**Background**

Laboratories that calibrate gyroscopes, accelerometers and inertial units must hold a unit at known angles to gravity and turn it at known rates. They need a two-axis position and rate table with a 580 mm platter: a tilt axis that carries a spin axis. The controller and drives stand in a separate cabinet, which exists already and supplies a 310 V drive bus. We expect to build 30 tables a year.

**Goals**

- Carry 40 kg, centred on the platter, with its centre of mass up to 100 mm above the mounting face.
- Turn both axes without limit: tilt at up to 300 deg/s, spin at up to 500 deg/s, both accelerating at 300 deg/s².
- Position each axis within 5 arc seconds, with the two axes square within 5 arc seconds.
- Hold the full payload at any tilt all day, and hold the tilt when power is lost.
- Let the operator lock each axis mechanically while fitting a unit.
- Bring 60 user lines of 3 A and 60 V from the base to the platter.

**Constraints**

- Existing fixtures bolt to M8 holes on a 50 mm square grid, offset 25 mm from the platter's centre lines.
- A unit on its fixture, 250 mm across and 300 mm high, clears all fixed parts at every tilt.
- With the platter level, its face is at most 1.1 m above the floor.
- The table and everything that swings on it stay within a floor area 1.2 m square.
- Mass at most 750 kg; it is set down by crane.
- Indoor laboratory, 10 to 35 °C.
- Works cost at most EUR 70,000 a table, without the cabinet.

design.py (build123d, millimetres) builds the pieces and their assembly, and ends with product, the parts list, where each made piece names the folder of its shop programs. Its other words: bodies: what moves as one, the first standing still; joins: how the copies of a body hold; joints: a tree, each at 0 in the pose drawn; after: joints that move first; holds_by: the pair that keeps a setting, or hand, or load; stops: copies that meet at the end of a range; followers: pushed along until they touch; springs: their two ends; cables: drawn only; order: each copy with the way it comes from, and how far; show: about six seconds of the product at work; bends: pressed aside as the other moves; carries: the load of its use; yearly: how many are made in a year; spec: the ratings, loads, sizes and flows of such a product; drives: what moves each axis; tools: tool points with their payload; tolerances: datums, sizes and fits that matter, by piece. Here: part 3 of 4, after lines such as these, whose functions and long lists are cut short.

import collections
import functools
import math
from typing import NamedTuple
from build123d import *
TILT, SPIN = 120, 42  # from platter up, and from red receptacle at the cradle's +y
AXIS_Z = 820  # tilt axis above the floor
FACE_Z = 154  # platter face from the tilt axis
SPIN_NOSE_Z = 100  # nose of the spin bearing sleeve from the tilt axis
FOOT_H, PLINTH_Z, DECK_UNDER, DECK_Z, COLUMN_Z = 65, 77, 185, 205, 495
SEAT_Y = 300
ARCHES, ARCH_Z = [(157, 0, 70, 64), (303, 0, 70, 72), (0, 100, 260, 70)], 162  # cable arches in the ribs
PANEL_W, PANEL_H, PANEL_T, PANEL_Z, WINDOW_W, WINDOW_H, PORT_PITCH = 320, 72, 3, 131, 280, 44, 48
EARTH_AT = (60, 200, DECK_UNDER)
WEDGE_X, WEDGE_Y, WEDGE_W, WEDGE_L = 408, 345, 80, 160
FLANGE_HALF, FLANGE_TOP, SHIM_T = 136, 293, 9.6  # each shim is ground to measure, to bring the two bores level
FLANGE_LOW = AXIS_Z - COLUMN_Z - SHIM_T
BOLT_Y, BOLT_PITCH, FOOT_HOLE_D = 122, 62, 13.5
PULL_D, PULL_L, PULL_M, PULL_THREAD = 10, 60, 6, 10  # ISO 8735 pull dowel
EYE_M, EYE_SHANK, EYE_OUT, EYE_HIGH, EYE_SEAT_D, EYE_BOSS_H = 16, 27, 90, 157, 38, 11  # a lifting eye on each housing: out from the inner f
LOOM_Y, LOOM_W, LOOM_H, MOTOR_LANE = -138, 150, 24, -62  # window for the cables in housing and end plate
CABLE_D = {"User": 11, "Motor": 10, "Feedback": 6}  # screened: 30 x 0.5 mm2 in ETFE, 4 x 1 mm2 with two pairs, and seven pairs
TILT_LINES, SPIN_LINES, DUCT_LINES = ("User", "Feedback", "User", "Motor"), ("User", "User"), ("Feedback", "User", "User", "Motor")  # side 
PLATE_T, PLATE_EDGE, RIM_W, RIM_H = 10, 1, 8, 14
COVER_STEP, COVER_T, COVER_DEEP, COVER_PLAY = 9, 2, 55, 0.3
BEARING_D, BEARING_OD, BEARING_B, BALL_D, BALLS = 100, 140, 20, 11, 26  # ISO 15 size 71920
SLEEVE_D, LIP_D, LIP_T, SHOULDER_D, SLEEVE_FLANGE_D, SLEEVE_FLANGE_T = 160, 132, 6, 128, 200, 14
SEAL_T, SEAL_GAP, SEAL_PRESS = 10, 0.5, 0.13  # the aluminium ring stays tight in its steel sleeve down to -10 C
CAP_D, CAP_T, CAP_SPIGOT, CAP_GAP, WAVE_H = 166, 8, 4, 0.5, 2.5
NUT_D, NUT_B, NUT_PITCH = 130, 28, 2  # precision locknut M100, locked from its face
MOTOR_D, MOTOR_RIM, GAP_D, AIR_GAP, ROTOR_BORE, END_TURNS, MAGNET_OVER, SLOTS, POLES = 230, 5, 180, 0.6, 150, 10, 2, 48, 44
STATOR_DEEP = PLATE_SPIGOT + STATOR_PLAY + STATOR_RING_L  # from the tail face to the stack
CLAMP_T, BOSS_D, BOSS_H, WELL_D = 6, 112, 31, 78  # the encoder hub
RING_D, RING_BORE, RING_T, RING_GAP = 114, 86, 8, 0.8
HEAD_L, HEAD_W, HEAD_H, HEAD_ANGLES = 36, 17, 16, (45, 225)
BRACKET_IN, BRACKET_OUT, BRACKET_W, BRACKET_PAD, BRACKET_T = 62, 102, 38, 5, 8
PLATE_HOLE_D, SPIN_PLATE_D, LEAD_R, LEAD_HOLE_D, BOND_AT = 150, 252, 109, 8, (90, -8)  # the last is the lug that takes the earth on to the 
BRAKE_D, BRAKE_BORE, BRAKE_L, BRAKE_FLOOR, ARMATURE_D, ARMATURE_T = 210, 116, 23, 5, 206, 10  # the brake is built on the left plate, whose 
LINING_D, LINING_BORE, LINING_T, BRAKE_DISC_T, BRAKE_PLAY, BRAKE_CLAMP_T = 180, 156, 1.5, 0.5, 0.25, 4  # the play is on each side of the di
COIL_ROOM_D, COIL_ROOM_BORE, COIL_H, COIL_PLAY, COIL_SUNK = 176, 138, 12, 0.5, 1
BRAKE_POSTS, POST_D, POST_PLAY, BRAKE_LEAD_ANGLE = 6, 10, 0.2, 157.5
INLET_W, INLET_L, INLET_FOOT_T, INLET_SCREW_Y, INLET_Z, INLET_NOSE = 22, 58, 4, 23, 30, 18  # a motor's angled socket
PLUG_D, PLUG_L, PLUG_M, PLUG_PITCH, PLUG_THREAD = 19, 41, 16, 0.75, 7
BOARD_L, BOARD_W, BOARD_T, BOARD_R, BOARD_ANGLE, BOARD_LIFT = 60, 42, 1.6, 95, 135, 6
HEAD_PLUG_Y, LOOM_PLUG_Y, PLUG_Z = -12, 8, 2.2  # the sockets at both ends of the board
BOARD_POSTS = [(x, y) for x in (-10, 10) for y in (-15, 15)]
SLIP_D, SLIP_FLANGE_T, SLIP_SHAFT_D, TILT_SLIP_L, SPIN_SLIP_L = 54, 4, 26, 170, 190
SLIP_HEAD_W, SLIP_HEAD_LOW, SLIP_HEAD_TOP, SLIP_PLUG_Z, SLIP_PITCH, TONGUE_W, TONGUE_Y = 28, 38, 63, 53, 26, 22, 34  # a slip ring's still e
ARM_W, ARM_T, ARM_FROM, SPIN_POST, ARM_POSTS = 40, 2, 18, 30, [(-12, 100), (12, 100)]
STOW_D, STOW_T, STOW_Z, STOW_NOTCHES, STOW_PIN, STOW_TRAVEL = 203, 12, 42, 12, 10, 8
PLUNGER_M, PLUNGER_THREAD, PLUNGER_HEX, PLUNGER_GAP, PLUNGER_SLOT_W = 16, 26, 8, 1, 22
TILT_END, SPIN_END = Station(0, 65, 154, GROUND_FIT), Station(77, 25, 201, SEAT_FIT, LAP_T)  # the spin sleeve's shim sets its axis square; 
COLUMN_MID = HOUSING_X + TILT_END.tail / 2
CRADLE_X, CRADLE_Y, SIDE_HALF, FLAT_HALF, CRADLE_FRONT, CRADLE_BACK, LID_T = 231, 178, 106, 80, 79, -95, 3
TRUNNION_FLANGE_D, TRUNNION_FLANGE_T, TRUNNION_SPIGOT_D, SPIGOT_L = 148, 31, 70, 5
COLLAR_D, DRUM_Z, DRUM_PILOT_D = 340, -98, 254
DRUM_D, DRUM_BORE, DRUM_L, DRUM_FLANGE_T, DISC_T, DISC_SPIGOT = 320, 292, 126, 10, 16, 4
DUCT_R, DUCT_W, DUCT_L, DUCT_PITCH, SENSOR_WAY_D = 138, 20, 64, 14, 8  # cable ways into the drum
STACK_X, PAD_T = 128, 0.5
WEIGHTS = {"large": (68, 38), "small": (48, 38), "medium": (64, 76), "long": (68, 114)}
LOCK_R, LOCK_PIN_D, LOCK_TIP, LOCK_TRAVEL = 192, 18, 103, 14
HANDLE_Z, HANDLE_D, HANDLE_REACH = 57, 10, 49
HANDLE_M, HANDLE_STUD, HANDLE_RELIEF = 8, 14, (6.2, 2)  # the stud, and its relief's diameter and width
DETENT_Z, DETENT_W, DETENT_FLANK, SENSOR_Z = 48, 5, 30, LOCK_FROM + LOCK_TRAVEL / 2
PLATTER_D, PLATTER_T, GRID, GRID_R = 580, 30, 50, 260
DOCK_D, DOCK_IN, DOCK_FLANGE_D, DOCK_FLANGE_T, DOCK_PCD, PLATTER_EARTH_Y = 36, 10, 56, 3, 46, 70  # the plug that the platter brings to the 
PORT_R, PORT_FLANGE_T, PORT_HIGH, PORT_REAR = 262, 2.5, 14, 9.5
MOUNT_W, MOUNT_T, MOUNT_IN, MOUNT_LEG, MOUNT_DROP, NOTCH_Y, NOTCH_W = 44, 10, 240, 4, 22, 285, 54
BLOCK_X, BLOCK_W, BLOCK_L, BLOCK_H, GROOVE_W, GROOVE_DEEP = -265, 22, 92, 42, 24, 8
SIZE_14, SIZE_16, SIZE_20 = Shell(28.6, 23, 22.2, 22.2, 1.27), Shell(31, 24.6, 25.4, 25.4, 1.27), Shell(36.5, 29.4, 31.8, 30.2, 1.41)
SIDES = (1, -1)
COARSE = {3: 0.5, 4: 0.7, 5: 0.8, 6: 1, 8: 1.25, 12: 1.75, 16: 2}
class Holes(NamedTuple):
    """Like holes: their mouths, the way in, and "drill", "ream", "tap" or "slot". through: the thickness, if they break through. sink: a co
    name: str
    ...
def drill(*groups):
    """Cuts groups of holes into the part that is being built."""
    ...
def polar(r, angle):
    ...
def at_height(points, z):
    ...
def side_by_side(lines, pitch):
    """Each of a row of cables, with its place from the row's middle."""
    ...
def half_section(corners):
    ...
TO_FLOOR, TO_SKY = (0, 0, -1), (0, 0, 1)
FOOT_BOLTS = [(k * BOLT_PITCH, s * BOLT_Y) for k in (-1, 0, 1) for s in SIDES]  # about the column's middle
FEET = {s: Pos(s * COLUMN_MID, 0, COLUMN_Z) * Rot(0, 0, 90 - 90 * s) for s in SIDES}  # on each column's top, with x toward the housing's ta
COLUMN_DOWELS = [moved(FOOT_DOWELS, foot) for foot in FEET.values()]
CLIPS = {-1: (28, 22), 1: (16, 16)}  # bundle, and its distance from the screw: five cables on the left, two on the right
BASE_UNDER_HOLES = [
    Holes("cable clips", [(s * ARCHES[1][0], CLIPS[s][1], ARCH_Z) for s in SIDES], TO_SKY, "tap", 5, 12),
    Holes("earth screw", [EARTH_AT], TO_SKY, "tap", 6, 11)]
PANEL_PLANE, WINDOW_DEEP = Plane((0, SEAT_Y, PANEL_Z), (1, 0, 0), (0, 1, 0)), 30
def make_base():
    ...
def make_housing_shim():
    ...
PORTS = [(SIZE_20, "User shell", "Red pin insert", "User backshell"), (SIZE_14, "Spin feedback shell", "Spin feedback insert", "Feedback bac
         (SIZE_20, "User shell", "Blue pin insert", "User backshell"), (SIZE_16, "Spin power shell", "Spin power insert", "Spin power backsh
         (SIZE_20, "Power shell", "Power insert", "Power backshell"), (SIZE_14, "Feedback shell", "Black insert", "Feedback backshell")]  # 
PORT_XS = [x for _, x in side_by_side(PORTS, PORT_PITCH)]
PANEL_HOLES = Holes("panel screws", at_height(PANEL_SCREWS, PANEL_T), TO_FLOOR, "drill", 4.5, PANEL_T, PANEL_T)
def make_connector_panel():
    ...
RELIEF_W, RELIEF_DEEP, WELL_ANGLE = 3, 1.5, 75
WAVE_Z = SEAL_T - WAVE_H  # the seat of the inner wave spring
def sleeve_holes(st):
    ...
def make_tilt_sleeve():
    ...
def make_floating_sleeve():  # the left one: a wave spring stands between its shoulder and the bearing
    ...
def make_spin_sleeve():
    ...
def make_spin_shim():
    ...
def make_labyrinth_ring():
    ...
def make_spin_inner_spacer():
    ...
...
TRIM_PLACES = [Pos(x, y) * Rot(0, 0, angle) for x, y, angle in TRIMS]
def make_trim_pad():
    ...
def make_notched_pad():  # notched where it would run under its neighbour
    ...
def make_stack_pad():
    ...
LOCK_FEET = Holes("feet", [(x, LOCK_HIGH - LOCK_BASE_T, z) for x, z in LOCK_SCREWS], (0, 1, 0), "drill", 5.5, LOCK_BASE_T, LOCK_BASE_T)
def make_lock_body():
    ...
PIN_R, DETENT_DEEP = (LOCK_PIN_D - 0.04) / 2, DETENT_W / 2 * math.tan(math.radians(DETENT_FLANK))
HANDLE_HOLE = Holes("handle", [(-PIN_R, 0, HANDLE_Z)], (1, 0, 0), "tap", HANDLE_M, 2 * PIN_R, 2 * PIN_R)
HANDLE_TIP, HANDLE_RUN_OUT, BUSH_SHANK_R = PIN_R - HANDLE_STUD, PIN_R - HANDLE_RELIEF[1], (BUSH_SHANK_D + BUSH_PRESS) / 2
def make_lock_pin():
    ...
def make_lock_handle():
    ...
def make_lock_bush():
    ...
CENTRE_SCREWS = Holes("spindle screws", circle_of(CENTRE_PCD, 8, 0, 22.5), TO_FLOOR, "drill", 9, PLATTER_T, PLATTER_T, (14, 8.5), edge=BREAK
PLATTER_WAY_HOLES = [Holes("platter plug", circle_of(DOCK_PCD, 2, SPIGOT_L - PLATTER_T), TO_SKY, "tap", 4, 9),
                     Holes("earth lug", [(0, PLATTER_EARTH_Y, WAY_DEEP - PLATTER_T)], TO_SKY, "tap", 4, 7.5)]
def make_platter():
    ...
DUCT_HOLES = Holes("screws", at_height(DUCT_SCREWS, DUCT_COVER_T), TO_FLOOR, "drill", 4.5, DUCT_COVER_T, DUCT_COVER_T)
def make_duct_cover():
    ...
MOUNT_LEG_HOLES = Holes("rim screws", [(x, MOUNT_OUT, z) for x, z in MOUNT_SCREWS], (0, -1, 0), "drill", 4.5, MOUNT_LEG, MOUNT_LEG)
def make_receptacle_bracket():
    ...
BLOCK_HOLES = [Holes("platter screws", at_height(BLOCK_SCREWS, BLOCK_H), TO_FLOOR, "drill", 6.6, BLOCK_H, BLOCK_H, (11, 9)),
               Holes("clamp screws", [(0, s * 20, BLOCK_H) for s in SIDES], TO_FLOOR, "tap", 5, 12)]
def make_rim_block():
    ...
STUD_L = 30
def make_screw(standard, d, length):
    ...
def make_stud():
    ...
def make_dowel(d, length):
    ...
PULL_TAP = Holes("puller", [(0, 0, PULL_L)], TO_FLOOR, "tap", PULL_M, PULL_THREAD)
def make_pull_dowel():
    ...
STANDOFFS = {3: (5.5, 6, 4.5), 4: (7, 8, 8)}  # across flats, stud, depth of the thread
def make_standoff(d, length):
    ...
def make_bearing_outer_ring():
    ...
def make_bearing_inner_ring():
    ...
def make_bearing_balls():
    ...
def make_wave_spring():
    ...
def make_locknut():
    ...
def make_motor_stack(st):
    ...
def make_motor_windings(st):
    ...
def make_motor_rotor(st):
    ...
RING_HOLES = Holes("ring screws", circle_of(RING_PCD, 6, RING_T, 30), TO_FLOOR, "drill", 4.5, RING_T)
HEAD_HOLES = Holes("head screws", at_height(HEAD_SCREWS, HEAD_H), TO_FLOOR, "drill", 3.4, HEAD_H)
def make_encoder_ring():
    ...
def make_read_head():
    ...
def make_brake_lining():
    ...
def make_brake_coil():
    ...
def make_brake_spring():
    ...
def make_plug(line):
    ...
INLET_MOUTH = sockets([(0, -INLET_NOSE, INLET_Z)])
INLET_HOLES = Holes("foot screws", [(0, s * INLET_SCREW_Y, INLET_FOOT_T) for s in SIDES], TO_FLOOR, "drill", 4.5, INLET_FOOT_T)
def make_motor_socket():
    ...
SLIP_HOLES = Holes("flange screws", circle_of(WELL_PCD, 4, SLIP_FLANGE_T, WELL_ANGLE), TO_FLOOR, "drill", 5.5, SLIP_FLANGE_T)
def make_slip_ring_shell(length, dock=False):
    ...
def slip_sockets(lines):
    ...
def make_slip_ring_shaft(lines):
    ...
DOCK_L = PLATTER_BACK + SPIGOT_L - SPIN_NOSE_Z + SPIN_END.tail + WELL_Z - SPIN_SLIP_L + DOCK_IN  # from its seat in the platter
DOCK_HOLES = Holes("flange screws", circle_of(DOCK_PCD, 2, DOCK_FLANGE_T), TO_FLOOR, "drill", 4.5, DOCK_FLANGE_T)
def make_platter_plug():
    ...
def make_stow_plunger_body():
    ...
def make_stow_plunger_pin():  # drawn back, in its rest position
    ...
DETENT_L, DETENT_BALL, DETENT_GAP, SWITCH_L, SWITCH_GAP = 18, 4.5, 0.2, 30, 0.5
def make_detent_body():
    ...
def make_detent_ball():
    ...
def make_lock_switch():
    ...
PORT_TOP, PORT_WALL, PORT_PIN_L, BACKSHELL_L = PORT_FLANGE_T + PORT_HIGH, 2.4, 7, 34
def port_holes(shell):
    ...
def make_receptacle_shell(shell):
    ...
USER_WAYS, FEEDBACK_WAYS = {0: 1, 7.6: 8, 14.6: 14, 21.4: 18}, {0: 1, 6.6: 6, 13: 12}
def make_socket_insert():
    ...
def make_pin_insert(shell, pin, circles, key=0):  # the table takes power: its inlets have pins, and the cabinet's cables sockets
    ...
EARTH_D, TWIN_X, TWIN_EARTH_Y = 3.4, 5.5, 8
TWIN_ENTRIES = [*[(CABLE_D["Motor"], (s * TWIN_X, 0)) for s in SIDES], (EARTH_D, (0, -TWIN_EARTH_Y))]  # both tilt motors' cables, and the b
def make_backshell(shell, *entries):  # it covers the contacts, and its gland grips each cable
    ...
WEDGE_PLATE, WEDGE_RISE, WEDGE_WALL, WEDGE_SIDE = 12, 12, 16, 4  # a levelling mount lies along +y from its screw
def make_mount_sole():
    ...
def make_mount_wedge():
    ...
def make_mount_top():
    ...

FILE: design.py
def make_mount_screw():
    with BuildPart() as screw:
        with BuildSketch(Plane.XZ.offset(-WEDGE_SIDE)), Locations((0, FOOT_H / 2)):
            Circle(16)
        extrude(amount=3)
        with BuildSketch(Plane.XZ.offset(3 - WEDGE_SIDE)), Locations((0, FOOT_H / 2)):
            RegularPolygon(12, 6, major_radius=False, rotation=30)
        extrude(amount=12)
        with BuildSketch(Plane.XZ.offset(-WEDGE_SIDE)), Locations((0, FOOT_H / 2)):
            Circle(8)
        extrude(amount=-90)
    return screw.part


def make_eye_bolt():  # DIN 580
    with BuildPart() as bolt:
        revolve(half_section([(0, -EYE_SHANK), (EYE_M / 2, -EYE_SHANK, 1.2), (EYE_M / 2, 0), (17.5, 0), (17.5, 5.4), (3.9, 12), (0, 12)]), Axis.Z)
        with Locations(Location((0, 0, 30.5), (90, 0, 0))):
            Torus(24.5, 7)
    return bolt.part


CLIP_W, CLIP_T, CLIP_LINER = 12, 0.8, 1.5

def make_clip_band(bundle, screw):
    r, bend = bundle / 2 + CLIP_LINER + CLIP_T / 2, 1.5 + CLIP_T / 2
    middle, upper, end = r + CLIP_T / 2, 1.5 * CLIP_T + 0.2, screw + 6
    fall = math.degrees(math.asin((middle - upper - bend) / (r + bend)))
    knee = polar(r + bend, fall)[0]
    with BuildPart() as band:
        with BuildLine(Plane.XZ) as path:
            Line((end, CLIP_T / 2), (0, CLIP_T / 2))
            CenterArc((0, middle), r, -90, -270 - fall)
            CenterArc((knee, upper + bend), bend, 180 - fall, 90 + fall)
            Line((knee, upper), (end, upper))
        with BuildSketch(Plane((end, 0, CLIP_T / 2), (0, 1, 0), (-1, 0, 0))):
            Rectangle(CLIP_W, CLIP_T)
        sweep(path=path.line)
        with Locations((screw, 0)):
            Cylinder(2.65, 4, mode=Mode.SUBTRACT)
        fillet(band.edges().filter_by(Axis.Z).group_by(Axis.X)[-1], 0.4 * CLIP_W)
    return band.part


def make_clip_liner(bundle):
    with BuildPart() as liner:
        with BuildSketch(Plane.XZ), Locations((0, bundle / 2 + CLIP_LINER + CLIP_T)):
            Circle(bundle / 2 + CLIP_LINER)
            Circle(bundle / 2, mode=Mode.SUBTRACT)
        extrude(amount=CLIP_W / 2 + 1.2, both=True)
    return liner.part


class Lug(NamedTuple):
    """A ring terminal, which is screwed to a spot of bare metal; its wire leaves along +x."""
    eye: float
    palm: float
    t: float
    end: float
    tube: float
    hole = property(lambda s: Holes("lug", [(0, 0, s.t)], TO_FLOOR, "drill", s.eye, s.t))


BASE_LUG, PLATE_LUG = Lug(6.4, 10, 1.7, 18, 5.5), Lug(4.3, 8, 1.6, 14, 4.2)


def make_earth_lug(size):
    with BuildPart() as lug:
        with BuildSketch(), Locations((size.palm / 4, 0)):
            SlotOverall(1.5 * size.palm, size.palm)
        extrude(amount=size.t)
        with BuildSketch(Plane.YZ.offset(size.end)), Locations((0, size.tube / 2 + 0.05)):
            Circle(size.tube / 2)
        extrude(amount=0.8 * size.palm - size.end)
        drill(size.hole)
    return lug.part


# ---------------------------------------------------------------- where each copy goes, in the order of assembly
PLACES, BODIES, JOINS, SCREWS = collections.defaultdict(list), collections.defaultdict(list), [], {}
HERE = (Location(),)


def listed(vector):
    return [round(v, 4) for v in vector]


class Mount(NamedTuple):
    """A frame on one of the bodies, from which copies are placed."""
    body: str
    frame: Location = Location()

    def at(self, place):
        return self._replace(frame=self.frame * place)

    def lift(self, z):
        return self.at(Pos(0, 0, z))

    def point(self, x=0, y=0, z=0):
        return (self.frame * Pos(x, y, z)).position

    def way(self, way=TO_SKY):
        return listed(self.point(*way) - self.point())

    def copies(self, piece, places=HERE):
        names = [f"{piece}-{len(PLACES[piece]) + k + 1}" for k in range(len(places))]
        PLACES[piece] += [self.frame * place for place in places]
        BODIES[self.body] += names
        return names

    def step(self, names, travel, way=TO_SKY):
        return {"put": names, "from": self.way(way), "travel": travel}

    def put(self, piece, travel, way=TO_SKY, places=HERE):
        return self.step(self.copies(piece, places), travel, way)

    def screw(self, holes, d, length, standard="ISO4762"):
        piece = f"{'Cap' if standard == 'ISO4762' else 'Button'} screw M{d}x{length}"
        SCREWS[piece] = standard, d, length
        return self.put(piece, length + holes.sink[1] + 30, -Vector(holes.way), holes.seats())

    def dowel(self, holes, length, host, kind="Dowel"):
        """Dowels, pressed into the host to half a millimetre short of their holes' depth."""
        step = self.put(f"{kind} {holes.d:.0f}x{length}", max(length, holes.depth) + 2, -Vector(holes.way), [seat * Pos(0, 0, 0.5 - holes.depth + holes.sink[1]) for seat in holes.seats()])
        JOINS.extend([pin, host, "press"] for pin in step["put"])
        return step


def last(piece):
    return f"{piece}-{len(PLACES[piece])}"


def first(step):
    return {"put": step["put"]}


def group(name, mount, travel, steps, way=TO_SKY):
    """Steps that are done aside, and the step that brings what they built."""
    return [{"group": name, "steps": [first(steps[0]), *steps[1:]]}, mount.step(["@" + name], travel, way)]


FRAME = Mount("frame")
AXES = FRAME.lift(AXIS_Z)
CRADLE = Mount("cradle", AXES.frame * Rot(TILT, 0, 0))
SPINDLE = Mount("platter", CRADLE.frame * Rot(0, 0, SPIN))
PLATTER = SPINDLE.lift(FACE_Z)
SPIN_STILL, SPIN_TURNING = CRADLE.at(SPIN_STATION), SPINDLE.at(SPIN_STATION)
TILT_STILL, TILT_TURNING = ({s: mount.at(TILT_STATIONS[s]) for s in SIDES} for mount in (AXES, CRADLE))
LOCK = CRADLE.at(Pos(0, -LOCK_R))
PANEL = FRAME.at(PANEL_PLANE.location)
STOW = TILT_STILL[1].at(Plane((STOW_FACE, 0, TILT_END.tail + STOW_Z), (0, 0, -1), (1, 0, 0)).location)
TAILS, SPIN_TAIL = {s: TILT_STILL[s].lift(TILT_END.tail) for s in SIDES}, SPIN_STILL.lift(SPIN_END.tail)
INLETS = [(TAILS[1], TILT_INLET), (TAILS[-1], TILT_INLET), (SPIN_TAIL, SPIN_INLET)]
FLIP = Rot(180, 0, 0)
BOND, PLATTER_LUG = SPIN_TAIL.at(Pos(*BOND_AT, PLATE_T) * Rot(0, 0, 180)), PLATTER.at(Plane(PLATTER_WAY_HOLES[1].at[0], (0, -1, 0), TO_FLOOR).location)


def fit_labyrinth(still, sleeve):
    step = still.put("Labyrinth ring", LIP_T + 5, TO_FLOOR)
    JOINS.append([last("Labyrinth ring"), last(sleeve), "press"])
    return step


def fit_bearings(st, still, turning, floats=False):
    """A pair of bearings, back to back, pushed by both rings along the shaft and into the sleeve; then the locknut and the cap."""
    def bearing(place):
        return still.step(still.at(place).copies("Bearing outer ring") + turning.at(place).copies("Bearing inner ring") + still.at(place).copies("Bearing balls"), st.tail)
    second, cap = SEAL_T + BEARING_B, still.lift(st.sleeve + (0 if floats else CAP_GAP))
    spacers = [turning.lift(second).put("Spin inner spacer", st.tail), still.lift(second).put("Spin outer spacer", st.tail)] if st.spacer else []
    inner, outer = ([still.lift(z).put("Wave spring", st.tail)] if floats else [] for z in (WAVE_Z, st.bearings))
    return [*inner, bearing(Pos(0, 0, second) * FLIP), *spacers, bearing(Pos(0, 0, second + st.spacer)), turning.lift(st.bearings).put("Locknut", 110), *outer,
            cap.put("Floating cap" if floats else "Bearing cap", 110), cap.screw(CAP_HOLES, 5, 12)]


def fit_lug(mount):
    return [mount.put("Plate earth lug", 20), mount.screw(PLATE_LUG.hole, 4, 8)]


def inlet_lug(tail, inlet):
    """A plate's earth lug, which points at the round end of the socket's foot; and how far it is from there."""
    way = Vector(inlet.x, (INLET_W - INLET_L) / 2) - Vector(inlet.lug)
    return tail.at(Plane((*inlet.lug, PLATE_T), way, TO_SKY).location), way.length - INLET_W / 2


def fit_drive(name, st, still, turning, host, shaft_copy, hub, plate, inlet):
    """The rotor goes on its shaft first, clear of any iron; the stator follows over foils in the air gap, and runs in its seat before it meets the magnets.
    The plate closes the station, and carries the motor's socket."""
    tail, clamp = still.lift(st.tail), turning.lift(st.clamp)
    foot = tail.at(Pos(inlet.x, 0, PLATE_T))
    steps = [turning.dowel(shaft_end_holes(st)[1], 20, shaft_copy),
             *group(f"rotor {len(PLACES['Locknut'])}", turning, 100, [turning.put(f"{name} rotor hub", 0), turning.dowel(hub_holes(st)[-1], 16, last(f"{name} rotor hub")),
                                                                      turning.lift(st.rotor).put(f"{name} rotor", st.stack + 20)]),
             turning.screw(hub_holes(st)[0], 8, 20), clamp.put(hub, 30), clamp.screw(CLAMP_SCREWS, 6, 16),
             still.step(still.lift(st.stator).copies(f"{name} stator") + still.lift(st.stator).copies(f"{name} windings"), st.stack + 55),
             still.lift(st.stator + st.stack).put("Stator ring", 50), tail.put(plate, 40), tail.screw(PLATE_SCREWS, 5, 20),
             *fit_lug(inlet_lug(tail, inlet)[0]), foot.put("Motor socket", 20), foot.screw(INLET_HOLES, 4, 12)]
    JOINS.extend([[last(f"{name} stator"), host, "glue"], [last("Stator ring"), host, "glue"], [last(f"{name} rotor"), last(f"{name} rotor hub"), "glue"]])
    return steps


def fit_brake(tail, turning):
    """The springs are greased into their pockets, and the six screws draw the body down against them."""
    armature, clamp = tail._replace(body="armature"), turning.lift(BRAKE_DISC_Z + BRAKE_DISC_T)
    JOINS.extend([["Brake lining-1", "Brake plate-1", "glue"], ["Brake lining-2", "Brake armature-1", "glue"], ["Brake coil-1", "Brake body-1", "glue"]])
    return [tail.lift(BRAKE_FLOOR).put("Brake lining", 30), turning.lift(BRAKE_DISC_Z).put("Brake rotor", 30), clamp.put("Brake clamp ring", 30), clamp.screw(BRAKE_CLAMP_HOLES, 6, 16),
            *group("armature", tail, 30, [armature.put("Brake armature", 0), armature.lift(ARMATURE_Z - LINING_T).put("Brake lining", 10, TO_FLOOR)]),
            tail.put("Brake spacer", 30, places=BRAKE_TAPS.seats()),
            *group("brake magnet", tail, 30, [tail.put("Brake body", 0), tail.lift(COIL_TOP - COIL_H).put("Brake coil", 20, TO_FLOOR), tail.put("Brake spring", 25, TO_FLOOR, [Pos(*p) for p in SPRING_SEATS])]),
            tail.screw(BRAKE_HOLES, 5, 40)]


def fit_stow(tail, turning):
    return [turning.lift(CLAMP_Z).dowel(WELL_DOWELS, 16, last("Encoder hub")), turning.put("Stow disc", 45), turning.screw(STOW_HOLES[0], 5, 55),
            tail.dowel(STOW_DOWELS, 16, "End plate-1"), tail.put("Stow block", 50), tail.screw(STOW_FEET, 5, 20),
            STOW.step(STOW.copies("Stow plunger body") + STOW._replace(body="stow pin").copies("Stow plunger pin"), 45)]


def fit_encoder(tail, turning):
    """The scale, two heads opposite each other, and the board that they plug into."""
    scale, board = turning.lift(CLAMP_Z + BOSS_H), tail.at(BOARD)
    steps = [scale.put("Encoder ring", 20), scale.screw(RING_HOLES, 4, 16)]
    for angle in HEAD_ANGLES:
        bracket = tail.at(Rot(0, 0, angle)).lift(PLATE_T)
        steps += [bracket.put("Head bracket", 30), bracket.screw(Holes("slots", at_height(BRACKET_SCREWS, BRACKET_T), TO_FLOOR, "drill", 4.5, BRACKET_T), 4, 16),
                  bracket.lift(BRACKET_PAD).put("Read head", 30), bracket.lift(BRACKET_PAD).screw(HEAD_HOLES, 3, 20)]
    return steps + [tail.put("Board post", 10, places=BOARD_TAPS.seats()), board.put("Junction board", 20), board.screw(Holes("posts", at_height(BOARD_POSTS, BOARD_T), TO_FLOOR, "drill", 3.2, BOARD_T), 3, 5)]


def fit_slip_ring(name, tail, turning, length, arm_z):
    well, arm = turning.lift(WELL_Z), tail.lift(arm_z)
    return [well.step(well.copies(f"{name} slip ring shell") + tail.lift(WELL_Z).copies(f"{name} slip ring shaft"), length + 60), well.screw(SLIP_HOLES, 5, 12),
            arm.put("Torque arm", 30), arm.screw(ARM_HOLES, 4, 8)]


def fit_receptacle(mount, size, shell, insert, screw_length):
    return [mount.step(mount.copies(shell) + mount.copies(insert), PORT_REAR + 5), mount.screw(port_holes(size), 3, screw_length)]


def fit_weights(mount, film, *sizes):
    """A film, and weights that are screwed on one after the other, each by a stud."""
    steps, z = [mount.put(film, 10)], PAD_T
    for size in sizes:
        steps += [mount.lift(z + STUD_L / 2).put("Weight stud", 20), mount.lift(z).put(f"{size.capitalize()} weight", 20)]
        z += WEIGHTS[size][1]
    return steps


def build_base():
    feet = [Pos(x * WEDGE_X, -y * WEDGE_Y) * Rot(0, 0, 90 - 90 * y) for y in SIDES for x in SIDES]
    ports = [PANEL.put("Connector panel", 0)]  # the loom is made up on the panel, and laid in while the base is upside down; its plugs are drawn up the columns
    for x, (size, shell, insert, backshell) in zip(PORT_XS, PORTS):
        port = PANEL.at(Pos(x, 0, PANEL_T))
        ports += [*fit_receptacle(port, size, shell, insert, 6), port.put(backshell, 10, TO_FLOOR)]
    steps = [FRAME.put("Base", 0), *group("panel", PANEL, BACKSHELL_L + 5, ports), PANEL.screw(PANEL_HOLES, 4, 12, "ISO7380")]
    for side, clip in zip(SIDES, BASE_UNDER_HOLES[0].at):
        seat = FRAME.at(Plane((clip[0], 0, ARCH_Z), (0, 1, 0), TO_FLOOR).location)
        size = "Small" if side > 0 else "Large"
        steps += [seat.step(seat.copies(f"{size} clip band") + seat.copies(f"{size} clip liner"), 100), seat.screw(Holes("clip", [(CLIPS[side][1], 0, 2 * CLIP_T + 0.2)], TO_FLOOR, "drill", 5.3, 2), 5, 12)]
    earth = FRAME.at(Plane(EARTH_AT, (0, 1, 0), TO_FLOOR).location)
    steps += [earth.put("Earth lug", 120), earth.screw(BASE_LUG.hole, 6, 10)]
    for foot in feet:
        steps.append(FRAME.step([FRAME.copies(f"Mount {piece}", [foot])[0] for piece in ("sole", "wedge", "top", "screw")], 200, (0, math.copysign(1, foot.position.Y), 0)))
        JOINS.append(["Base-1", last("Mount top"), "rests"])
    return [first(steps[0]), *steps[1:], FRAME.put("Housing shim", 30, places=FEET.values())]


def build_cradle():
    """The axes are trued before the spin motor goes in: the cradle is turned on its trunnions' journals in vee blocks, and the three shims are lapped
    until the journals run true to 0.002, and an autocollimator on the spindle reads within 5 arc seconds of square."""
    st, still, turning = SPIN_END, SPIN_STILL, SPIN_TURNING
    cartridge = [turning.put("Spindle", 0), *group("spin sleeve", still, st.shaft + 5, [still.put("Spin sleeve", 0), fit_labyrinth(still, "Spin sleeve")]), *fit_bearings(st, still, turning)]
    steps = [CRADLE.put("Cradle", 0)]
    for side in SIDES:
        trunnion = TILT_TURNING[side]
        steps += [CRADLE.dowel(TRUNNION_TAPS[side][1], 20, "Cradle-1"), trunnion.lift(TRUNNION_SEAT).put("Trunnion shim", 20), trunnion.put("Trunnion", 20), trunnion.screw(TRUNNION_BOLTS, 8, 45)]
    steps += [still.lift(st.floor).put("Spin shim", st.tail - st.floor + 5), *group("spin cartridge", still, st.tail + 40, cartridge), still.screw(sleeve_holes(st)[0], 8, 30)]
    steps += fit_drive("Spin", st, still, turning, "Cradle-1", "Spindle-1", "Encoder hub", "Spin plate", SPIN_INLET)
    steps += [*fit_encoder(SPIN_TAIL, turning.lift(st.tail)), *fit_lug(BOND), SPIN_TAIL.put("Spin arm post", 12, places=[Pos(x, y, PLATE_T) for x, y in ARM_POSTS])]
    return steps + fit_slip_ring("Spin", SPIN_TAIL, turning.lift(st.tail), SPIN_SLIP_L, PLATE_T + SPIN_POST)


def build_tilt_end(side):
    st, still, turning = TILT_END, TILT_STILL[side], TILT_TURNING[side]
    tail, end = TAILS[side], turning.lift(st.tail)
    sleeve, hub, plate = ("Tilt sleeve", "Encoder hub", "End plate") if side > 0 else ("Floating sleeve", "Brake hub", "Brake plate")
    housing = [still.put("Tilt housing", 0), still.put("Eye bolt", EYE_SHANK + 3, (0, 1, 0), HOUSING_EYE.seats()), still.put(sleeve, st.tail + 5), still.screw(sleeve_holes(st)[0], 8, 30), fit_labyrinth(still, sleeve)]
    steps = [*group(f"{'right' if side > 0 else 'left'} housing", still, st.shaft + 5, housing), *fit_bearings(st, still, turning, side < 0)]
    steps += fit_drive("Tilt", st, still, turning, last("Tilt housing"), f"Trunnion-{SIDES.index(side) + 1}", hub, plate, TILT_INLET)
    if side < 0:
        return [*steps, *fit_brake(tail, end), *fit_slip_ring("Tilt", tail, end, TILT_SLIP_L, BRAKE_TOP)]
    return [*steps, *fit_encoder(tail, end), *fit_stow(tail, end)]


def pin_housings():
    """The bores are lined up with the brake lifted, and the left housing is slid along the axis until the brake's disc runs midway between its linings."""
    return [FRAME.dowel(holes, PULL_L, "Base-1", "Pull dowel") for holes in COLUMN_DOWELS]


def build_lock():
    pin = LOCK._replace(body="lock pin")
    detent, switch = (LOCK.at(Plane((0, PIN_R + gap, z), (1, 0, 0), (0, -1, 0)).location) for gap, z in ((DETENT_GAP, DETENT_Z), (SWITCH_GAP, SENSOR_Z)))
    return [detent.step(detent.copies("Detent body") + detent._replace(body="detent ball").copies("Detent ball"), 15), switch.put("Lock switch", SWITCH_L + 2),
            *group("spin lock", LOCK, 12, [LOCK.put("Lock body", 0), pin.put("Lock pin", 60), pin.at(Pos(0, 0, HANDLE_Z) * Rot(0, -90, 0)).put("Lock handle", 20)], (0, -1, 0)),
            LOCK.screw(LOCK_FEET, 5, 12, "ISO7380")]


def build_platter():
    """The platter is wired on the bench, and plugs into the spin slip ring as it is set on the spindle."""
    dock = PLATTER.at(Pos(0, 0, SPIGOT_L - PLATTER_T) * FLIP)
    steps = [PLATTER.put("Platter", 0), PLATTER.at(Pos(LOCK_R, 0, -PLATTER_T)).put("Lock bush", 15, TO_FLOOR), *fit_lug(PLATTER_LUG), dock.put("Platter plug", 25), dock.screw(DOCK_HOLES, 4, 10)]
    JOINS.append(["Lock bush-1", "Platter-1", "press"])
    for angle, colour in ((0, "Red"), (180, "Blue")):
        half = PLATTER.at(Rot(0, 0, angle))
        duct_cover = half.at(Pos(0, 0, -PLATTER_T) * Rot(0, 180, 0))
        steps += [half.put("Receptacle bracket", 30), half.screw(MOUNT_LEG_HOLES, 4, 12, "ISO7380"), *fit_receptacle(half.at(Pos(0, PORT_R, MOUNT_T)), SIZE_20, "Receptacle shell", f"{colour} insert", 8),
                  duct_cover.put("Duct cover", 20), duct_cover.screw(DUCT_HOLES, 4, 8, "ISO7380")]
    block = PLATTER.at(Pos(BLOCK_X, 0))
    return [SPIN_TURNING.dowel(SPINDLE_HOLES[1], 20, "Spindle-1"), *group("platter", PLATTER, DOCK_L + 10, steps), PLATTER.screw(CENTRE_SCREWS, 8, 35),
            block.put("Rim block", 10), block.screw(BLOCK_HOLES[0], 6, 40)]


def motor_plug(tail, inlet):
    return tail.at(Pos(inlet.x, 0, PLATE_T) * INLET_MOUTH.seats()[0])


def slip_plugs(tail, lines):
    return [(line, tail.lift(WELL_Z).at(seat)) for line, seat in zip(lines, slip_sockets(lines).seats())]


def wire_up():
    """The cables are plugged in, and the slit grommets are put round them at the end plates."""
    plugs = [*[("Motor", motor_plug(*place)) for place in INLETS], *slip_plugs(TAILS[-1], TILT_LINES), *slip_plugs(SPIN_TAIL, SPIN_LINES)]
    JOINS.extend([["Loom grommet-1", "End plate-1", "press"], ["Loom grommet-2", "Brake plate-1", "press"]])
    return [*[seat.put(f"{line} plug", PLUG_THREAD + 3) for line, seat in plugs], *[TAILS[s].put("Loom grommet", 30) for s in SIDES]]


def close_up():
    drum, lid = SPIN_STILL.lift(SPIN_NOSE_Z - DRUM_Z), TILT_END.tail + PLATE_T + COVER_DEEP
    disc = drum.lift(DRUM_L)
    steps = [CRADLE.lift(DRUM_Z).put("Duct grommet", 15, TO_FLOOR), drum.put("Drum", 75), drum.screw(DRUM_SCREWS, 6, 20), *wire_up(), disc.put("Rear disc", 10), disc.screw(DISC_SCREWS, 5, 20)]
    JOINS.append(["Duct grommet-1", "Cradle-1", "press"])
    for side, name, holes in ((1, "Right", RIGHT_COVER_HOLES), (-1, "Left", COVER_HOLES)):
        tail = TAILS[side]
        steps += group(f"{name.lower()} cover", tail, COVER_DEEP + 5, [tail.put(f"{name} cover band", 0), TILT_STILL[side].lift(lid).put("Cover plate", 10)])
        steps += [tail.screw(hole, 3, 8, "ISO7380") for hole in holes]
        JOINS.append([last("Cover plate"), f"{name} cover band-1", "weld"])
    for angle, sizes in ((0, ("large", "long")), (180, ("medium", "large", "large"))):
        steps += fit_weights(disc.at(Rot(0, 0, angle) * Pos(0, STACK_X, DISC_T)), "Stack pad", *sizes)
    for place, film, size in zip(TRIM_PLACES, ("Trim pad", "Trim pad", "Notched pad"), ("large", "large", "small")):
        steps += fit_weights(PLATTER.at(place), film, size)
    return steps


FOOT_SCREWS = Holes("foot bolts", [(s * COLUMN_MID + x, y, AXIS_Z - FLANGE_TOP) for s in SIDES for x, y in FOOT_BOLTS], TO_FLOOR, "drill", FOOT_HOLE_D, FLANGE_LOW - FLANGE_TOP)
ORDER = [*build_base(), *group("gimbal", FRAME, 40, build_cradle() + build_tilt_end(1) + build_tilt_end(-1)), FRAME.screw(FOOT_SCREWS, 12, 55), *pin_housings(), *build_lock(),
         CRADLE.lift(CRADLE_FRONT).put("Cradle cover", 60), CRADLE.lift(CRADLE_FRONT).screw(LID_HOLES, 4, 12, "ISO7380"), *build_platter(), *close_up()]


def copies(piece, shape):
    return [place * shape for place in PLACES[piece]]


if __name__ == "__main__":
    assembly = Compound(children=[
        *copies("Base", make_base()),  # Base
        *copies("Small clip band", make_clip_band(*CLIPS[1])),  # Small clip band
        *copies("Small clip liner", make_clip_liner(CLIPS[1][0])),  # Small clip liner
        *copies("Large clip band", make_clip_band(*CLIPS[-1])),  # Large clip band
        *copies("Large clip liner", make_clip_liner(CLIPS[-1][0])),  # Large clip liner
        *copies("Earth lug", make_earth_lug(BASE_LUG)),  # Earth lug
        *copies("Plate earth lug", make_earth_lug(PLATE_LUG)),  # Plate earth lug
        *copies("Mount sole", make_mount_sole()),  # Mount sole
        *copies("Mount wedge", make_mount_wedge()),  # Mount wedge
        *copies("Mount top", make_mount_top()),  # Mount top
        *copies("Mount screw", make_mount_screw()),  # Mount screw
        *copies("Eye bolt", make_eye_bolt()),  # Eye bolt
        *copies("Pull dowel 10x60", make_pull_dowel()),  # Pull dowel 10x60
        *copies("Housing shim", make_housing_shim()),  # Housing shim
        *copies("Cradle", make_cradle()),  # Cradle
        *copies("Spin shim", make_spin_shim()),  # Spin shim
        *copies("Spin sleeve", make_spin_sleeve()),  # Spin sleeve
        *copies("Labyrinth ring", make_labyrinth_ring()),  # Labyrinth ring
        *copies("Bearing outer ring", make_bearing_outer_ring()),  # Bearing outer ring
        *copies("Bearing inner ring", make_bearing_inner_ring()),  # Bearing inner ring
        *copies("Bearing balls", make_bearing_balls()),  # Bearing balls
        *copies("Spin outer spacer", make_spin_outer_spacer()),  # Spin outer spacer
        *copies("Spin inner spacer", make_spin_inner_spacer()),  # Spin inner spacer
        *copies("Spindle", make_spindle()),  # Spindle
        *copies("Locknut", make_locknut()),  # Locknut
        *copies("Bearing cap", make_bearing_cap()),  # Bearing cap
        *copies("Spin stator", make_motor_stack(SPIN_END)),  # Spin stator
        *copies("Spin windings", make_motor_windings(SPIN_END)),  # Spin windings
        *copies("Dowel 6x16", make_dowel(6, 16)),  # Dowel 6x16
        *copies("Spin rotor hub", make_spin_rotor_hub()),  # Spin rotor hub
        *copies("Spin rotor", make_motor_rotor(SPIN_END)),  # Spin rotor
        *copies("Encoder hub", make_encoder_hub()),  # Encoder hub
        *copies("Stator ring", make_stator_ring()),  # Stator ring
        *copies("Spin plate", make_spin_plate()),  # Spin plate
        *copies("Motor socket", make_motor_socket()),  # Motor socket
        *copies("Encoder ring", make_encoder_ring()),  # Encoder ring
        *copies("Head bracket", make_head_bracket()),  # Head bracket

        *copies("Read head", make_read_head()),  # Read head
        *copies("Board post", make_standoff(3, BOARD_LIFT)),  # Board post
        *copies("Junction board", make_junction_board()),  # Junction board
        *copies("Spin slip ring shell", make_slip_ring_shell(SPIN_SLIP_L, dock=True)),  # Spin slip ring shell
        *copies("Spin slip ring shaft", make_slip_ring_shaft(SPIN_LINES)),  # Spin slip ring shaft
        *copies("Spin arm post", make_standoff(4, SPIN_POST)),  # Spin arm post
        *copies("Torque arm", make_torque_arm()),  # Torque arm
        *copies("Duct grommet", make_duct_grommet()),  # Duct grommet
        *copies("Dowel 8x20", make_dowel(8, 20)),  # Dowel 8x20
        *copies("Trunnion shim", make_trunnion_shim()),  # Trunnion shim
        *copies("Trunnion", make_trunnion()),  # Trunnion
        *copies("Tilt housing", make_tilt_housing()),  # Tilt housing
        *copies("Tilt sleeve", make_tilt_sleeve()),  # Tilt sleeve
        *copies("Tilt stator", make_motor_stack(TILT_END)),  # Tilt stator
        *copies("Tilt windings", make_motor_windings(TILT_END)),  # Tilt windings
        *copies("Tilt rotor hub", make_tilt_rotor_hub()),  # Tilt rotor hub
        *copies("Tilt rotor", make_motor_rotor(TILT_END)),  # Tilt rotor
        *copies("End plate", make_end_plate()),  # End plate
        *copies("Loom grommet", make_loom_grommet()),  # Loom grommet
        *copies("Stow disc", make_stow_disc()),  # Stow disc
        *copies("Stow block", make_stow_block()),  # Stow block
        *copies("Floating sleeve", make_floating_sleeve()),  # Floating sleeve
        *copies("Wave spring", make_wave_spring()),  # Wave spring
        *copies("Floating cap", make_floating_cap()),  # Floating cap
        *copies("Brake hub", make_brake_hub()),  # Brake hub
        *copies("Brake plate", make_brake_plate()),  # Brake plate
        *copies("Brake lining", make_brake_lining()),  # Brake lining
        *copies("Brake rotor", make_brake_rotor()),  # Brake rotor
        *copies("Brake clamp ring", make_brake_clamp_ring()),  # Brake clamp ring
        *copies("Brake armature", make_brake_armature()),  # Brake armature
        *copies("Brake spacer", make_brake_spacer()),  # Brake spacer
        *copies("Brake body", make_brake_body()),  # Brake body
        *copies("Brake coil", make_brake_coil()),  # Brake coil
        *copies("Brake spring", make_brake_spring()),  # Brake spring
        *copies("Tilt slip ring shell", make_slip_ring_shell(TILT_SLIP_L)),  # Tilt slip ring shell
        *copies("Tilt slip ring shaft", make_slip_ring_shaft(TILT_LINES)),  # Tilt slip ring shaft
        *copies("Motor plug", make_plug("Motor")),  # Motor plug
        *copies("User plug", make_plug("User")),  # User plug
        *copies("Feedback plug", make_plug("Feedback")),  # Feedback plug
        *copies("Cradle cover", make_cradle_cover()),  # Cradle cover
        *copies("Detent body", make_detent_body()),  # Detent body
        *copies("Detent ball", make_detent_ball()),  # Detent ball
        *copies("Lock switch", make_lock_switch()),  # Lock switch
        *copies("Lock body", make_lock_body()),  # Lock body
        *copies("Lock pin", make_lock_pin()),  # Lock pin
        *copies("Lock handle", make_lock_handle()),  # Lock handle
        *copies("Platter", make_platter()),  # Platter
        *copies("Lock bush", make_lock_bush()),  # Lock bush
        *copies("Platter plug", make_platter_plug()),  # Platter plug
        *copies("Receptacle bracket", make_receptacle_bracket()),  # Receptacle bracket
        *copies("Receptacle shell", make_receptacle_shell(SIZE_20)),  # Receptacle shell
        *copies("Red insert", make_socket_insert()),  # Red insert
        *copies("Duct cover", make_duct_cover()),  # Duct cover
        *copies("Blue insert", make_socket_insert()),  # Blue insert
        *copies("Rim block", make_rim_block()),  # Rim block
        *copies("Drum", make_drum()),  # Drum
        *copies("Rear disc", make_rear_disc()),  # Rear disc
        *copies("Right cover band", make_right_cover_band()),  # Right cover band
        *copies("Cover plate", make_cover_plate()),  # Cover plate
        *copies("Left cover band", make_left_cover_band()),  # Left cover band
        *copies("Stow plunger body", make_stow_plunger_body()),  # Stow plunger body
        *copies("Stow plunger pin", make_stow_plunger_pin()),  # Stow plunger pin
        *copies("User shell", make_receptacle_shell(SIZE_20)),  # User shell
        *copies("Red pin insert", make_pin_insert(SIZE_20, 1, USER_WAYS)),  # Red pin insert
        *copies("Blue pin insert", make_pin_insert(SIZE_20, 1, USER_WAYS)),  # Blue pin insert
        *copies("Feedback shell", make_receptacle_shell(SIZE_14)),  # Feedback shell
        *copies("Black insert", make_pin_insert(SIZE_14, 1, FEEDBACK_WAYS)),  # Black insert
        *copies("Spin feedback shell", make_receptacle_shell(SIZE_14)),  # Spin feedback shell
        *copies("Spin feedback insert", make_pin_insert(SIZE_14, 1, FEEDBACK_WAYS, key=30)),  # Spin feedback insert
        *copies("Power shell", make_receptacle_shell(SIZE_20)),  # Power shell
        *copies("Power insert", make_pin_insert(SIZE_20, 1.6, {0: 1, 9: 5, 19: 10})),  # Power insert
        *copies("Spin power shell", make_receptacle_shell(SIZE_16)),  # Spin power shell
        *copies("Spin power insert", make_pin_insert(SIZE_16, 1.6, {0: 1, 13: 7})),  # Spin power insert
        *copies("User backshell", make_backshell(SIZE_20, (CABLE_D["User"], (0, 0)))),  # User backshell
        *copies("Feedback backshell", make_backshell(SIZE_14, (CABLE_D["Feedback"], (0, 0)))),  # Feedback backshell
        *copies("Spin power backshell", make_backshell(SIZE_16, (CABLE_D["Motor"], (0, 0)))),  # Spin power backshell
        *copies("Power backshell", make_backshell(SIZE_20, *TWIN_ENTRIES)),  # Power backshell
        *copies("Connector panel", make_connector_panel()),  # Connector panel
        *copies("Stack pad", make_stack_pad()),  # Stack pad
        *copies("Weight stud", make_stud()),  # Weight stud
        *copies("Small weight", make_small_weight()),  # Small weight
        *copies("Long weight", make_long_weight()),  # Long weight
        *copies("Medium weight", make_medium_weight()),  # Medium weight
        *copies("Large weight", make_large_weight()),  # Large weight
        *copies("Trim pad", make_trim_pad()),  # Trim pad
        *copies("Notched pad", make_notched_pad()),  # Notched pad
        *copies("Cap screw M3x5", make_screw("ISO4762", 3, 5)),  # Cap screw M3x5
        *copies("Cap screw M3x6", make_screw("ISO4762", 3, 6)),  # Cap screw M3x6
        *copies("Cap screw M3x8", make_screw("ISO4762", 3, 8)),  # Cap screw M3x8
        *copies("Cap screw M3x20", make_screw("ISO4762", 3, 20)),  # Cap screw M3x20
        *copies("Cap screw M4x8", make_screw("ISO4762", 4, 8)),  # Cap screw M4x8
        *copies("Cap screw M4x10", make_screw("ISO4762", 4, 10)),  # Cap screw M4x10
        *copies("Cap screw M4x12", make_screw("ISO4762", 4, 12)),  # Cap screw M4x12
        *copies("Cap screw M4x16", make_screw("ISO4762", 4, 16)),  # Cap screw M4x16
        *copies("Cap screw M5x12", make_screw("ISO4762", 5, 12)),  # Cap screw M5x12
        *copies("Cap screw M5x20", make_screw("ISO4762", 5, 20)),  # Cap screw M5x20
        *copies("Cap screw M5x40", make_screw("ISO4762", 5, 40)),  # Cap screw M5x40
        *copies("Cap screw M5x55", make_screw("ISO4762", 5, 55)),  # Cap screw M5x55
        *copies("Cap screw M6x10", make_screw("ISO4762", 6, 10)),  # Cap screw M6x10
        *copies("Cap screw M6x16", make_screw("ISO4762", 6, 16)),  # Cap screw M6x16
        *copies("Cap screw M6x20", make_screw("ISO4762", 6, 20)),  # Cap screw M6x20
        *copies("Cap screw M6x40", make_screw("ISO4762", 6, 40)),  # Cap screw M6x40
        *copies("Cap screw M8x20", make_screw("ISO4762", 8, 20)),  # Cap screw M8x20
        *copies("Cap screw M8x30", make_screw("ISO4762", 8, 30)),  # Cap screw M8x30
        *copies("Cap screw M8x35", make_screw("ISO4762", 8, 35)),  # Cap screw M8x35
        *copies("Cap screw M8x45", make_screw("ISO4762", 8, 45)),  # Cap screw M8x45
        *copies("Cap screw M12x55", make_screw("ISO4762", 12, 55)),  # Cap screw M12x55
        *copies("Button screw M3x8", make_screw("ISO7380", 3, 8)),  # Button screw M3x8
        *copies("Button screw M4x8", make_screw("ISO7380", 4, 8)),  # Button screw M4x8
        *copies("Button screw M4x12", make_screw("ISO7380", 4, 12)),  # Button screw M4x12
        *copies("Button screw M5x12", make_screw("ISO7380", 5, 12)),  # Button screw M5x12
    ])


# ---------------------------------------------------------------- cables, all
BEND = 3.1  # the least radius, in diameters
CABLES = {line: (CABLE_D[line], f"{colour} plastic") for line, colour in (("User", "grey"), ("Motor", "orange"), ("Feedback", "green"))}
HEAD_LEAD, SWITCH_LEAD, BRAKE_LEAD, MOTOR_LEAD, EARTH_LEAD = (4, "black rubber"), (3, "black rubber"), (4, "black rubber"), (5, "black plastic"), (EARTH_D, "#9ab52c plastic")
BUNCH, BUNCH_X = (7, "grey plastic"), 8  # 15 user lines in a sleeve; two lie side by side under the platter
CLIP_ANGLES, MOTOR_CLIP_ANGLES = (0, 57, 115, 200), {-1: 277, 1: 180}  # where each cable lies round the inside of its clip
CLIP_Z = {s: ARCH_Z - CLIPS[s][0] / 2 - CLIP_LINER - CLIP_T for s in SIDES}
PORT_BACK = SEAT_Y + PANEL_T - PORT_REAR
SOCKET_Z, WINDINGS_Z, MIDDLE_Z = PLATE_T + BOARD_LIFT + BOARD_T + PLUG_Z, END_TURNS - STATOR_DEEP, -TILT_END.tail / 2


def cable(body, kind, corners, bend=BEND):
    """A cable in straight runs between the corners, with an arc at each."""
    d, finish = kind
    through = [(corners[0], (corners[1] - corners[0]).normalized())]
    for before, corner, after in zip(corners, corners[1:], corners[2:]):
        into, out = (corner - before).normalized(), (after - corner).normalized()
        turn = into.get_angle(out)
        start, inward, parts = corner - into * bend * d * math.tan(math.radians(turn / 2)), (out - into * out.dot(into)).normalized(), math.ceil(turn / 31)
        for k in range(parts + 1):
            along, across = polar(1, turn * k / parts)
            through.append((start + (into * across + inward * (1 - along)) * bend * d, into * along + inward * across))
    through.append((corners[-1], (corners[-1] - corners[-2]).normalized()))
    spaced = [through[0]] + [b for a, b in zip(through, through[1:]) if (b[0] - a[0]).length > 1]
    return {"d": d, "finish": finish, "through": [[body, listed(p), listed(way)] for p, way in spaced]}


def down_column(side, line, lane, angle):
    """From the window in an end plate down the neck, into a bundle, and down the column to where it turns toward the clip."""
    tail, (across, up) = TAILS[side], polar((CLIPS[side][0] - CABLE_D[line]) / 2, angle)
    return [tail.point(lane, LOOM_Y, MIDDLE_Z - 2.5 * up), tail.point(lane, LOOM_Y - 50, MIDDLE_Z - 2.5 * up), tail.point(side * across, 18 - FLANGE_TOP, MIDDLE_Z - up),
            Vector(side * (COLUMN_MID - up), across, CLIP_Z[side] + up)]


def to_port(corners, x):
    """On through the clip and the arches, to a receptacle of the panel."""
    _, y, z = corners[-1]
    fall = [Vector(x, 150, z), Vector(x, 230, PANEL_Z)] if z != PANEL_Z else []
    return [*corners, Vector(x, y, z), *fall, Vector(x, PORT_BACK, PANEL_Z)]


def beside_board(tail):
    return tail.at(Rot(0, 0, BOARD_ANGLE - 90))


def socket(tail, end, y=LOOM_PLUG_Y):
    return beside_board(tail).point(end * BOARD_L / 2, BOARD_R + y, SOCKET_Z)


def frame_cables():
    left, right, board = TAILS[-1], TAILS[1], beside_board(TAILS[1])
    cables, lanes, inlet_z, low = [], side_by_side(TILT_LINES, SLIP_PITCH), PLATE_T + INLET_Z, 28
    for (line, plug), (_, lane), angle, x in zip(slip_plugs(left, TILT_LINES), lanes, CLIP_ANGLES, PORT_XS):
        cables.append(cable("frame", CABLES[line], to_port([plug.point(z=PLUG_L), left.point(lane, LOOM_Y, SLIP_PLUG_Z), *down_column(-1, line, lane, angle)], x),
                            BEND * CABLE_D["User"] / CABLE_D[line]))  # in the bundle all bend alike
    for side, tail in TAILS.items():
        way = [motor_plug(tail, TILT_INLET).point(z=PLUG_L), tail.point(TILT_INLET.x, -95, inlet_z), tail.point(MOTOR_LANE, LOOM_Y, inlet_z), *down_column(side, "Motor", MOTOR_LANE, MOTOR_CLIP_ANGLES[side])]
        if side < 0:  # it passes under the others
            way += [Vector(-260, way[-1].Y, way[-1].Z), Vector(-180, way[-1].Y, PANEL_Z)]
        cables.append(cable("frame", CABLES["Motor"], to_port(way, PORT_XS[4] + side * TWIN_X)))
    lane, plug = dict(lanes)["Feedback"], BOARD_R + LOOM_PLUG_Y
    way = [socket(right, -1), board.point(-40, plug, SOCKET_Z), right.point(-101, 22, low), right.point(-101, -45, low), right.point(lane, LOOM_Y, low), *down_column(1, "Feedback", lane, 0)]
    lug, earth_z = Vector(EARTH_AT) + Vector(0, BASE_LUG.end, -BASE_LUG.tube / 2), PANEL_Z + TWIN_EARTH_Y
    from_coil = [polar(r, BRAKE_LEAD_ANGLE) for r in (COIL_ROOM_D / 2 - COIL_PLAY, TILT_INLET.x / math.cos(math.radians(BRAKE_LEAD_ANGLE)))]
    return [*cables, cable("frame", CABLES["Feedback"], to_port(way, PORT_XS[5])),
            cable("frame", SWITCH_LEAD, [STOW.point(0, 9.5, PLUNGER_HEX / 2), STOW.point(0, 22, PLUNGER_HEX / 2), board.point(118, 20, STOW_Z), board.point(85, 88, 32), board.point(60, plug, SOCKET_Z), socket(right, 1)]),
            cable("frame", BRAKE_LEAD, [left.point(*p, COIL_LEAD_Z) for p in (*from_coil, (TILT_INLET.x, INLET_W / 2))]),
            cable("frame", EARTH_LEAD, [lug, lug + Vector(0, 12, 0), Vector(PORT_XS[4], 250, earth_z), Vector(PORT_XS[4], PORT_BACK, earth_z)])]


def cradle_cables():
    tail, board, plug, inlet_z = SPIN_TAIL, beside_board(SPIN_TAIL), BOARD_R + LOOM_PLUG_Y, PLATE_T + INLET_Z
    feedback, *users, motor = (y for _, y in side_by_side(DUCT_LINES, DUCT_PITCH))

    def into_drum(y, z):
        return [TILT_TURNING[-1].point(-y, 0, TILT_END.tail + WELL_Z - TILT_SLIP_L), CRADLE.point(-DUCT_R, y, 0), tail.point(y, -DUCT_R, z)]
    low, between = PLATE_LUG.tube / 2, BOND_AT[0] - RING_D / 2 - 7
    return [*[cable("cradle", CABLES[line], [*into_drum(y, SLIP_PLUG_Z), seat.point(z=PLUG_L + 15), seat.point(z=PLUG_L)]) for y, (line, seat) in zip(users, slip_plugs(tail, SPIN_LINES))],
            cable("cradle", CABLES["Motor"], [*into_drum(motor, inlet_z), tail.point(SPIN_INLET.x, -88, inlet_z), motor_plug(tail, SPIN_INLET).point(z=PLUG_L)]),
            cable("cradle", CABLES["Feedback"], [*into_drum(feedback, 45), board.point(-95, 60, 45), board.point(-80, plug, SOCKET_Z), socket(tail, -1)]),
            cable("cradle", SWITCH_LEAD, [LOCK.point(0, PIN_R + SWITCH_GAP + SWITCH_L, SENSOR_Z), CRADLE.point(0, -DUCT_R, SENSOR_Z), tail.point(-DUCT_R, 0, 45), board.point(60, plug, 45),
                                          board.point(60, plug, SOCKET_Z), socket(tail, 1)]),
            cable("cradle", EARTH_LEAD, [BOND.point(PLATE_LUG.end, 0, low), BOND.point(between, 0, low), BOND.point(between, 0, SLIP_PLUG_Z - PLATE_T),
                                         tail.point(len(SPIN_LINES) * SLIP_PITCH / 2, BOND_AT[1], SLIP_PLUG_Z)])]


def head_cables(body, tail):
    board, x = beside_board(tail), HEAD_IN + HEAD_W / 2
    return [cable(body, HEAD_LEAD, [board.point(end * x, HEAD_L / 2, SOCKET_Z), board.point(end * x, BOARD_R + HEAD_PLUG_Y, SOCKET_Z), socket(tail, end, HEAD_PLUG_Y)], 7.5) for end in SIDES]


def motor_leads(tail, inlet):
    """From a motor's socket to its windings, and to the lug on its plate."""
    (lug, far), low = inlet_lug(tail, inlet), PLATE_LUG.tube / 2
    return [cable(tail.body, MOTOR_LEAD, [tail.point(*inlet.lead, PLATE_T), tail.point(*inlet.lead, WINDINGS_Z)]), cable(tail.body, EARTH_LEAD, [lug.point(far, 0, low), lug.point(PLATE_LUG.end, 0, low)])]


def platter_cables():
    run, hood, low = 7.6 - PLATTER_T, DOCK_D / 2 + 1, PLATE_LUG.tube / 2
    return [*[cable("platter", BUNCH, [PLATTER.point(x, s * hood, run), PLATTER.point(x, s * PORT_R, run), PLATTER.point(x, s * PORT_R, MOUNT_T - PORT_REAR)]) for s in SIDES for x in (-BUNCH_X, BUNCH_X)],
            cable("platter", EARTH_LEAD, [PLATTER_LUG.point(PLATTER_EARTH_Y - hood, 0, low), PLATTER_LUG.point(PLATE_LUG.end, 0, low)])]


# ---------------------------------------------------------------- the product
PAINT, BLACK, BRIGHT = "#ccd6cf paint", "blackened steel", "stainless steel"
MADE = {("cast iron", PAINT): ["Base", "Tilt housing"],
        ("aluminium A356", PAINT): ["Cradle"],
        ("aluminium 6061-T6", PAINT): ["Drum", "End plate", "Brake plate"],
        ("aluminium 5052-H32", PAINT): ["Cradle cover", "Connector panel"],
        ("steel DC01", PAINT): ["Left cover band", "Right cover band", "Cover plate"],
        ("mild steel S235", PAINT): ["Housing shim"],
        ("mild steel S235", BLACK): ["Rear disc", "Stow block", "Brake body", "Brake armature", "Brake clamp ring"],
        ("mild steel S235", "ground steel"): ["Trunnion shim", "Spin shim"],
        ("alloy steel 42CrMo4", BLACK): ["Trunnion", "Spindle"],
        ("steel C45", BLACK): ["Tilt sleeve", "Floating sleeve", "Spin sleeve", "Bearing cap", "Floating cap", "Tilt rotor hub", "Spin rotor hub", "Encoder hub", "Brake hub", "Stow disc"],
        ("steel C45", "ground steel"): ["Spin inner spacer", "Spin outer spacer"],
        ("aluminium 6061-T6", "aluminium"): ["Labyrinth ring", "Stator ring", "Spin plate", "Head bracket", "Receptacle bracket"],
        ("stainless steel 304", BRIGHT): ["Platter", "Rim block", "Duct cover", "Torque arm", "Lock body"],
        ("stainless steel 303", BRIGHT): ["Large weight", "Small weight", "Medium weight", "Long weight", "Lock handle", "Lock bush", "Brake spacer"],
        ("stainless spring steel 301", BRIGHT): ["Brake rotor"],
        ("stainless steel 420", "ground steel"): ["Lock pin"],
        ("PET", "#e6e6e6 plastic"): ["Trim pad", "Notched pad", "Stack pad"],
        ("rubber", "black rubber"): ["Loom grommet", "Duct grommet"],
        ("FR4", "green"): ["Junction board"]}
TILT_TORQUE, SPIN_TORQUE = (56, 144), (22, 58)  # of one motor, all day and peak
HIGH_TENSILE = ((5, 55), (6, 16), (8, 20), (8, 45))  # the screws that carry the axes' torque are class 12.9; they are drawn up to 10, 16, 38 and, in the cradle, 30 N m


def thread(male, d, pitch, start, end):
    return {"male": male, "d": d, "pitch": pitch, "from": [0, 0, start], "to": [0, 0, end]}


def tapped(holes):
    return [{"male": False, "d": holes.d, "pitch": holes.pitch, "from": list(p), "to": listed(Vector(p) + Vector(holes.way) * holes.depth)} for p in holes.at]


def unit(name, parts):
    """The pieces of a bought unit, each as material, finish, grams and its threads."""
    return {piece: {"bought": name, "material": material, "finish": finish, "grams": grams, **({"threads": threads} if threads else {})} for piece, (material, finish, grams, *threads) in parts.items()}


def motor(name, st, torque, amps, grams):
    return unit(f"frameless torque motor {MOTOR_D} x {st.stack}, bore {ROTOR_BORE}, {torque[0]} N m, {torque[1]} N m peak, 310 V {amps} A, with thermistor",
                {f"{name} stator": ("laminated silicon steel", "steel", grams[0]), f"{name} windings": ("copper, potted", "copper", grams[1]), f"{name} rotor": ("steel ring with neodymium magnets", "nickel", grams[2])})


def receptacle(layout, size, shell, grams, inserts):
    parts = {insert: ("PBT", f"{colour} plastic", grams) for insert, colour in inserts.items()}
    return unit(f"square flange receptacle MIL-DTL-26482 {layout}, with accessory thread", {shell: ("aluminium", "black", grams, thread(True, size.rear, size.pitch, -PORT_REAR, -PANEL_T)), **parts})


def backshell(piece, size, kind, grams):
    return unit(f"screened backshell with cable gland, {kind}", {piece: ("aluminium", "black", grams, thread(False, size.rear, size.pitch, -PANEL_T - 0.5, -PORT_REAR - 1))})


def plug(line, ways):
    return unit(f"keyed circular cable plug M{PLUG_M}x{PLUG_PITCH}, socket contacts, {ways}", {f"{line} plug": ("brass and PBT", "nickel", 45, thread(True, PLUG_M, PLUG_PITCH, 0, -PLUG_THREAD))})


def standoff(piece, d, length, grams):
    _, stud, deep = STANDOFFS[d]
    return unit(f"male-female hexagon standoff M{d} x {length} + {stud}, brass", {piece: ("brass", "brass", grams, thread(True, d, COARSE[d], 0, -stud), thread(False, d, COARSE[d], length, length - deep))})


PIECES = {piece: {"folder": piece.lower().replace(" ", "_"), "material": material, "finish": finish} for (material, finish), pieces in MADE.items() for piece in pieces}
for piece, st in (("Trunnion", TILT_END), ("Spindle", SPIN_END)):
    PIECES[piece]["threads"] = [thread(True, BEARING_D, NUT_PITCH, relief_z(st) + RELIEF_W, st.thread)]
PIECES["Lock handle"]["threads"] = [thread(True, HANDLE_M, COARSE[HANDLE_M], HANDLE_TIP, HANDLE_RUN_OUT)]
PIECES["Lock pin"]["threads"] = tapped(HANDLE_HOLE)
PIECES["Brake rotor"]["flexible"] = True
PIECES |= {piece: {"bought": f"{standard} M{d}x{length}" + " 12.9" * ((d, length) in HIGH_TENSILE), "finish": BLACK if (d, length) in ((12, 55), (5, 20), *HIGH_TENSILE) else BRIGHT}
           for piece, (standard, d, length) in SCREWS.items()}
PIECES |= {
    "Weight stud": {"bought": f"ISO4026 M8x{STUD_L}"},
    **unit("hardened dowel pin 6 m6 x 16, steel, ISO 8734", {"Dowel 6x16": ("hardened steel, 60 HRC", "ground steel", 3.55)}),
    **unit("hardened dowel pin 8 m6 x 20, steel, ISO 8734", {"Dowel 8x20": ("hardened steel, 60 HRC", "ground steel", 7.89)}),
    **unit(f"hardened dowel pin {PULL_D} m6 x {PULL_L}, ground steel, with pulling thread M{PULL_M} and air flat, ISO 8735", {"Pull dowel 10x60": ("hardened steel, 60 HRC", "ground steel", 34, *tapped(PULL_TAP))}),
    **unit("angular contact ball bearing 71920 P4, 100 x 140 x 20, matched for light preload, greased", {
        "Bearing outer ring": ("bearing steel", "ground steel", 350), "Bearing inner ring": ("bearing steel", "ground steel", 300), "Bearing balls": ("steel balls in a phenolic cage", "steel", 160)}),
    **unit("wave spring washer for a 140 mm bearing bore, 139.4 x 132 x 0.8, free height 6, 300 N at 2.5", {"Wave spring": ("spring steel", "bright steel", 10)}),
    **unit("precision locknut M100x2, 130 x 28, with three axial locking screws", {"Locknut": ("steel", BLACK, 1130, thread(False, BEARING_D, NUT_PITCH, 0, NUT_B))}),
    **motor("Tilt", TILT_END, TILT_TORQUE, 5, (6650, 1750, 3950)), **motor("Spin", SPIN_END, SPIN_TORQUE, 3, (2500, 1300, 1650)),
    **unit(f"moulded friction lining ring {LINING_D} x {LINING_BORE} x {LINING_T}, for holding brakes, friction 0.3 to 0.4", {"Brake lining": ("phenolic friction material", "dark grey", 18)}),
